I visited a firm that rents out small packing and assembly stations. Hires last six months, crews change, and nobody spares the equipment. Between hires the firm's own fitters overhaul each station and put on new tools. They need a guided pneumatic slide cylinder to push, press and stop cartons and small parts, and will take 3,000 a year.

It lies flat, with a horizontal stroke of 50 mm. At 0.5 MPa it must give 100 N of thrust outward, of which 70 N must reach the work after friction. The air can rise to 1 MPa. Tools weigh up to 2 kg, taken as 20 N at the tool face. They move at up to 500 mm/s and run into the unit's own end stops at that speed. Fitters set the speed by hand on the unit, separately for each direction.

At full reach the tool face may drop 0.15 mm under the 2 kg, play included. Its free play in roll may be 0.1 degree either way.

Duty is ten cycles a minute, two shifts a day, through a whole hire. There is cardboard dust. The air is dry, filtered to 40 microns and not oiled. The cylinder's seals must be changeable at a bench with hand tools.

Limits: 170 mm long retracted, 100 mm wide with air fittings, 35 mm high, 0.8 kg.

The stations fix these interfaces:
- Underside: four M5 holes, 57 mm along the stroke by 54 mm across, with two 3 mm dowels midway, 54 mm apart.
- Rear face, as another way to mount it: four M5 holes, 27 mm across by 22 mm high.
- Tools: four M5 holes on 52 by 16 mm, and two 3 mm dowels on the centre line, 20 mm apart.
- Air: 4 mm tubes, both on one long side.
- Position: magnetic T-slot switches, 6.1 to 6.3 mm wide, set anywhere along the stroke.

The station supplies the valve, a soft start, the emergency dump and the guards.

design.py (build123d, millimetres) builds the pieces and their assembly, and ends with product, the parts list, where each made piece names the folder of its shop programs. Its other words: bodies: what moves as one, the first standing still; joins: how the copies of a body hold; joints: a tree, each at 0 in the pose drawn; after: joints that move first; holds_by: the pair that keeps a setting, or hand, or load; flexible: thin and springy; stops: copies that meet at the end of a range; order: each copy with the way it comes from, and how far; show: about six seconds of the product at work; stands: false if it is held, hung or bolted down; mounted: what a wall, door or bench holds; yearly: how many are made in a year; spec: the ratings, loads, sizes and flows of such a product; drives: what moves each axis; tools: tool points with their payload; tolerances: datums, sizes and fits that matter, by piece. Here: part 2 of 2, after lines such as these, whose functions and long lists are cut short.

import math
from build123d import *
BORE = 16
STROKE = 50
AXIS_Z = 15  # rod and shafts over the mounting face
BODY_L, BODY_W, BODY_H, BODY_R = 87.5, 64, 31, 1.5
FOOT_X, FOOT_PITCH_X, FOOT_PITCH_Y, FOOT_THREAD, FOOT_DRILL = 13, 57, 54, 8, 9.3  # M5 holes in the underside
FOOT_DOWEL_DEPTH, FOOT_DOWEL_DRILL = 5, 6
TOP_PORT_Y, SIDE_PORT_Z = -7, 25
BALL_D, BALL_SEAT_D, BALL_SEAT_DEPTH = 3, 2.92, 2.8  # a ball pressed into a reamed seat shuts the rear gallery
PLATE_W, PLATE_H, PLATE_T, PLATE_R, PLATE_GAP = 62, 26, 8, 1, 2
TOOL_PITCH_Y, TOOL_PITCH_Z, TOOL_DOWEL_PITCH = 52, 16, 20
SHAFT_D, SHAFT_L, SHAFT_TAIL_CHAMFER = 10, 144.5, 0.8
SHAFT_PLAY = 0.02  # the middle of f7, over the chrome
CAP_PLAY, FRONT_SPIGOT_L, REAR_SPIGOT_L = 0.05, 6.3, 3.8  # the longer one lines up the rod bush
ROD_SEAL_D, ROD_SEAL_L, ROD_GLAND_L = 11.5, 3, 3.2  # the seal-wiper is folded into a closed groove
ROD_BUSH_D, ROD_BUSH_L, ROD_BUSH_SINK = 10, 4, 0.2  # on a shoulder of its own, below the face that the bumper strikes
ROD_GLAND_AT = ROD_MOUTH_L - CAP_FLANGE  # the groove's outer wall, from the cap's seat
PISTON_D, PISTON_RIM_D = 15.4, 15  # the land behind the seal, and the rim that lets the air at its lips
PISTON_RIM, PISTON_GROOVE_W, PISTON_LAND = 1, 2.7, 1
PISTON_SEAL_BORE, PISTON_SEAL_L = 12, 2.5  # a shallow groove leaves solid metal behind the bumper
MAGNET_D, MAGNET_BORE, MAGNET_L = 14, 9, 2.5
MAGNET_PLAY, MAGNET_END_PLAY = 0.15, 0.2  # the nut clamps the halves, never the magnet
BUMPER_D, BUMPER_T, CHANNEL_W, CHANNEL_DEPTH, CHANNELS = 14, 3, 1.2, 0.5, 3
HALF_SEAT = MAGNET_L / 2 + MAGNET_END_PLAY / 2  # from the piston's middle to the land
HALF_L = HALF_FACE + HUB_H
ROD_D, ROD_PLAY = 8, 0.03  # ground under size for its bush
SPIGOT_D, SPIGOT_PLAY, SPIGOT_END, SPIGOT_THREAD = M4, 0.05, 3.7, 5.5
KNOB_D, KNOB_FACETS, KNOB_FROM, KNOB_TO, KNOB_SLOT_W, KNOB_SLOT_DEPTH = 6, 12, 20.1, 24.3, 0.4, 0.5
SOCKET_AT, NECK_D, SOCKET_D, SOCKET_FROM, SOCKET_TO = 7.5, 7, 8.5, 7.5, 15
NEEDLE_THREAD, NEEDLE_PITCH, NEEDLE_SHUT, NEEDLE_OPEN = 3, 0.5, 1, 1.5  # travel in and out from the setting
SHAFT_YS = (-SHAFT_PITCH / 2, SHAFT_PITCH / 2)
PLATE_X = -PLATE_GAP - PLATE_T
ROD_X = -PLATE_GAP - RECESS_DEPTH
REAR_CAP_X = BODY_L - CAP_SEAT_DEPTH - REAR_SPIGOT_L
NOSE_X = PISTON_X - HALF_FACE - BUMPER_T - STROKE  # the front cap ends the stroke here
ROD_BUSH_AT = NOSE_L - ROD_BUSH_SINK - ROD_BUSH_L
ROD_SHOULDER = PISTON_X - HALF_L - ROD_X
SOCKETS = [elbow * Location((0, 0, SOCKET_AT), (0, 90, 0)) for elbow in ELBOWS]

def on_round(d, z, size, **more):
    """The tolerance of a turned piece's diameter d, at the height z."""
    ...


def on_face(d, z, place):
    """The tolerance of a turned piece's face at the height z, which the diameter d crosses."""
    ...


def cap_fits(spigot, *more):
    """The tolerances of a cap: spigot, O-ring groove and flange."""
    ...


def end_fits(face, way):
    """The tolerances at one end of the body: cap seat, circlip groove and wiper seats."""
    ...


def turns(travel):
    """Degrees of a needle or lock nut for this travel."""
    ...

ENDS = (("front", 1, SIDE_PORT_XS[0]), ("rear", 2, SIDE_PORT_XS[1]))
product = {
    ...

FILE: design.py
    # Sizes and roughness hold for the finished piece, over its anodising or chrome
    "tolerances": {
        "Body": {"general": "ISO 2768-mK", "datums": [[BODY_L / 2, 0, 0], [BODY_L / 2, 0, AXIS_Z], [0, 0, AXIS_Z / 5]], "features": [
            {"at": [BODY_L / 2, 0, AXIS_Z], "size": "H8", "ra": 0.4},
            *[{"at": [BODY_L / 2, y, AXIS_Z], "size": "H7", "position": 0.05, "ra": 0.8} for y in SHAFT_YS],
            *end_fits(0, 1), *end_fits(BODY_L, -1),
            {"at": [BODY_L - BALL_SEAT_DEPTH / 2, TOP_PORT_Y, SIDE_PORT_Z], "size": "H8"},
            *[{"at": [FOOT_X + FOOT_PITCH_X / 2, side * FOOT_PITCH_Y / 2, FOOT_DOWEL_DEPTH / 2], "size": "H7", "position": 0.05} for side in (-1, 1)]]},
        "Tool plate": {"general": "ISO 2768-mK", "features": [
            {"at": [side * TOOL_DOWEL_PITCH / 2, 0, -PLATE_T / 2], "size": "H7", "position": 0.05} for side in (-1, 1)]},
        # 10 f7, as the bar is sold
        "Guide shaft": {"general": "ISO 2768-mK", "features": [on_round(SHAFT_D - SHAFT_PLAY, SHAFT_L / 2, [-0.008, 0.007], ra=0.2)]},
        "Front cap": cap_fits(
            FRONT_SPIGOT_L,
            on_round(ROD_BUSH_D, ROD_BUSH_AT + ROD_BUSH_L / 2, "H7", position=0.03, ra=0.8),
            on_round(ROD_SEAL_D, ROD_GLAND_AT + ROD_GLAND_L / 2, "H9", ra=1.6)),
        "Rear cap": cap_fits(REAR_SPIGOT_L),
        "Piston half": {"general": "ISO 2768-mK", "features": [
            on_round(SPIGOT_D + SPIGOT_PLAY, HALF_L / 2, "H8"),
            on_round(MAGNET_BORE - MAGNET_PLAY, HALF_SEAT / 2, "h10"),
            on_round(PISTON_D, HALF_SEAT + PISTON_LAND / 2, "h10"),
            on_round(PISTON_SEAL_BORE, HALF_SEAT + PISTON_LAND + PISTON_GROOVE_W / 2, "h9", ra=1.6),
            on_face(PISTON_SEAL_BORE, HALF_SEAT, 0.05)]},
        "Piston rod": {"general": "ISO 2768-mK", "features": [
            on_round(ROD_D - ROD_PLAY, ROD_SHOULDER / 2, "h6", ra=0.2),
            on_round(SPIGOT_D, ROD_SHOULDER + HALF_L, "h9", ra=0.8)]},
    },
    "stands": False,
    "mounted": ["Body-1"],
    "spec": {
        "grams": 700,
        "size": [SHAFT_L + ROD_X - PLATE_X, BODY_W + KNOB_TO, BODY_H],
        "mates": [["Tool plate-1", "M5"], ["Body-1", "M5"]],
        "work": [{"drive": "slide", "by": "fluid", "out": "slide", "travel": STROKE, "newtons": 70, "rated": 100}],
        "loads": [{"in": "Body-1", "bar": 10}, {"on": "Tool plate-1", "newtons": 20, "way": [0, 0, -1]}, {"joint": "slide", "newtons": 201}],
        # The exhaust, which the needle meters and shuts; the supply always passes the check seal, which is drawn shut
        "flows": [{"of": "air", "bar": 10, "in": [chamber, 0, AXIS_Z + BORE / 2 - 0.5], "out": list((socket * Pos(0, 0, SOCKET_TO)).position),
                   "open": {f"{end} needle": turns(NEEDLE_OPEN)}, "shut": {f"{end} needle": -turns(NEEDLE_SHUT)}}
                  for (end, n, x), socket, chamber in zip(ENDS, SOCKETS, (NOSE_X + BUMPER_T / 2, REAR_CAP_X - BUMPER_T / 2))],
    },
}
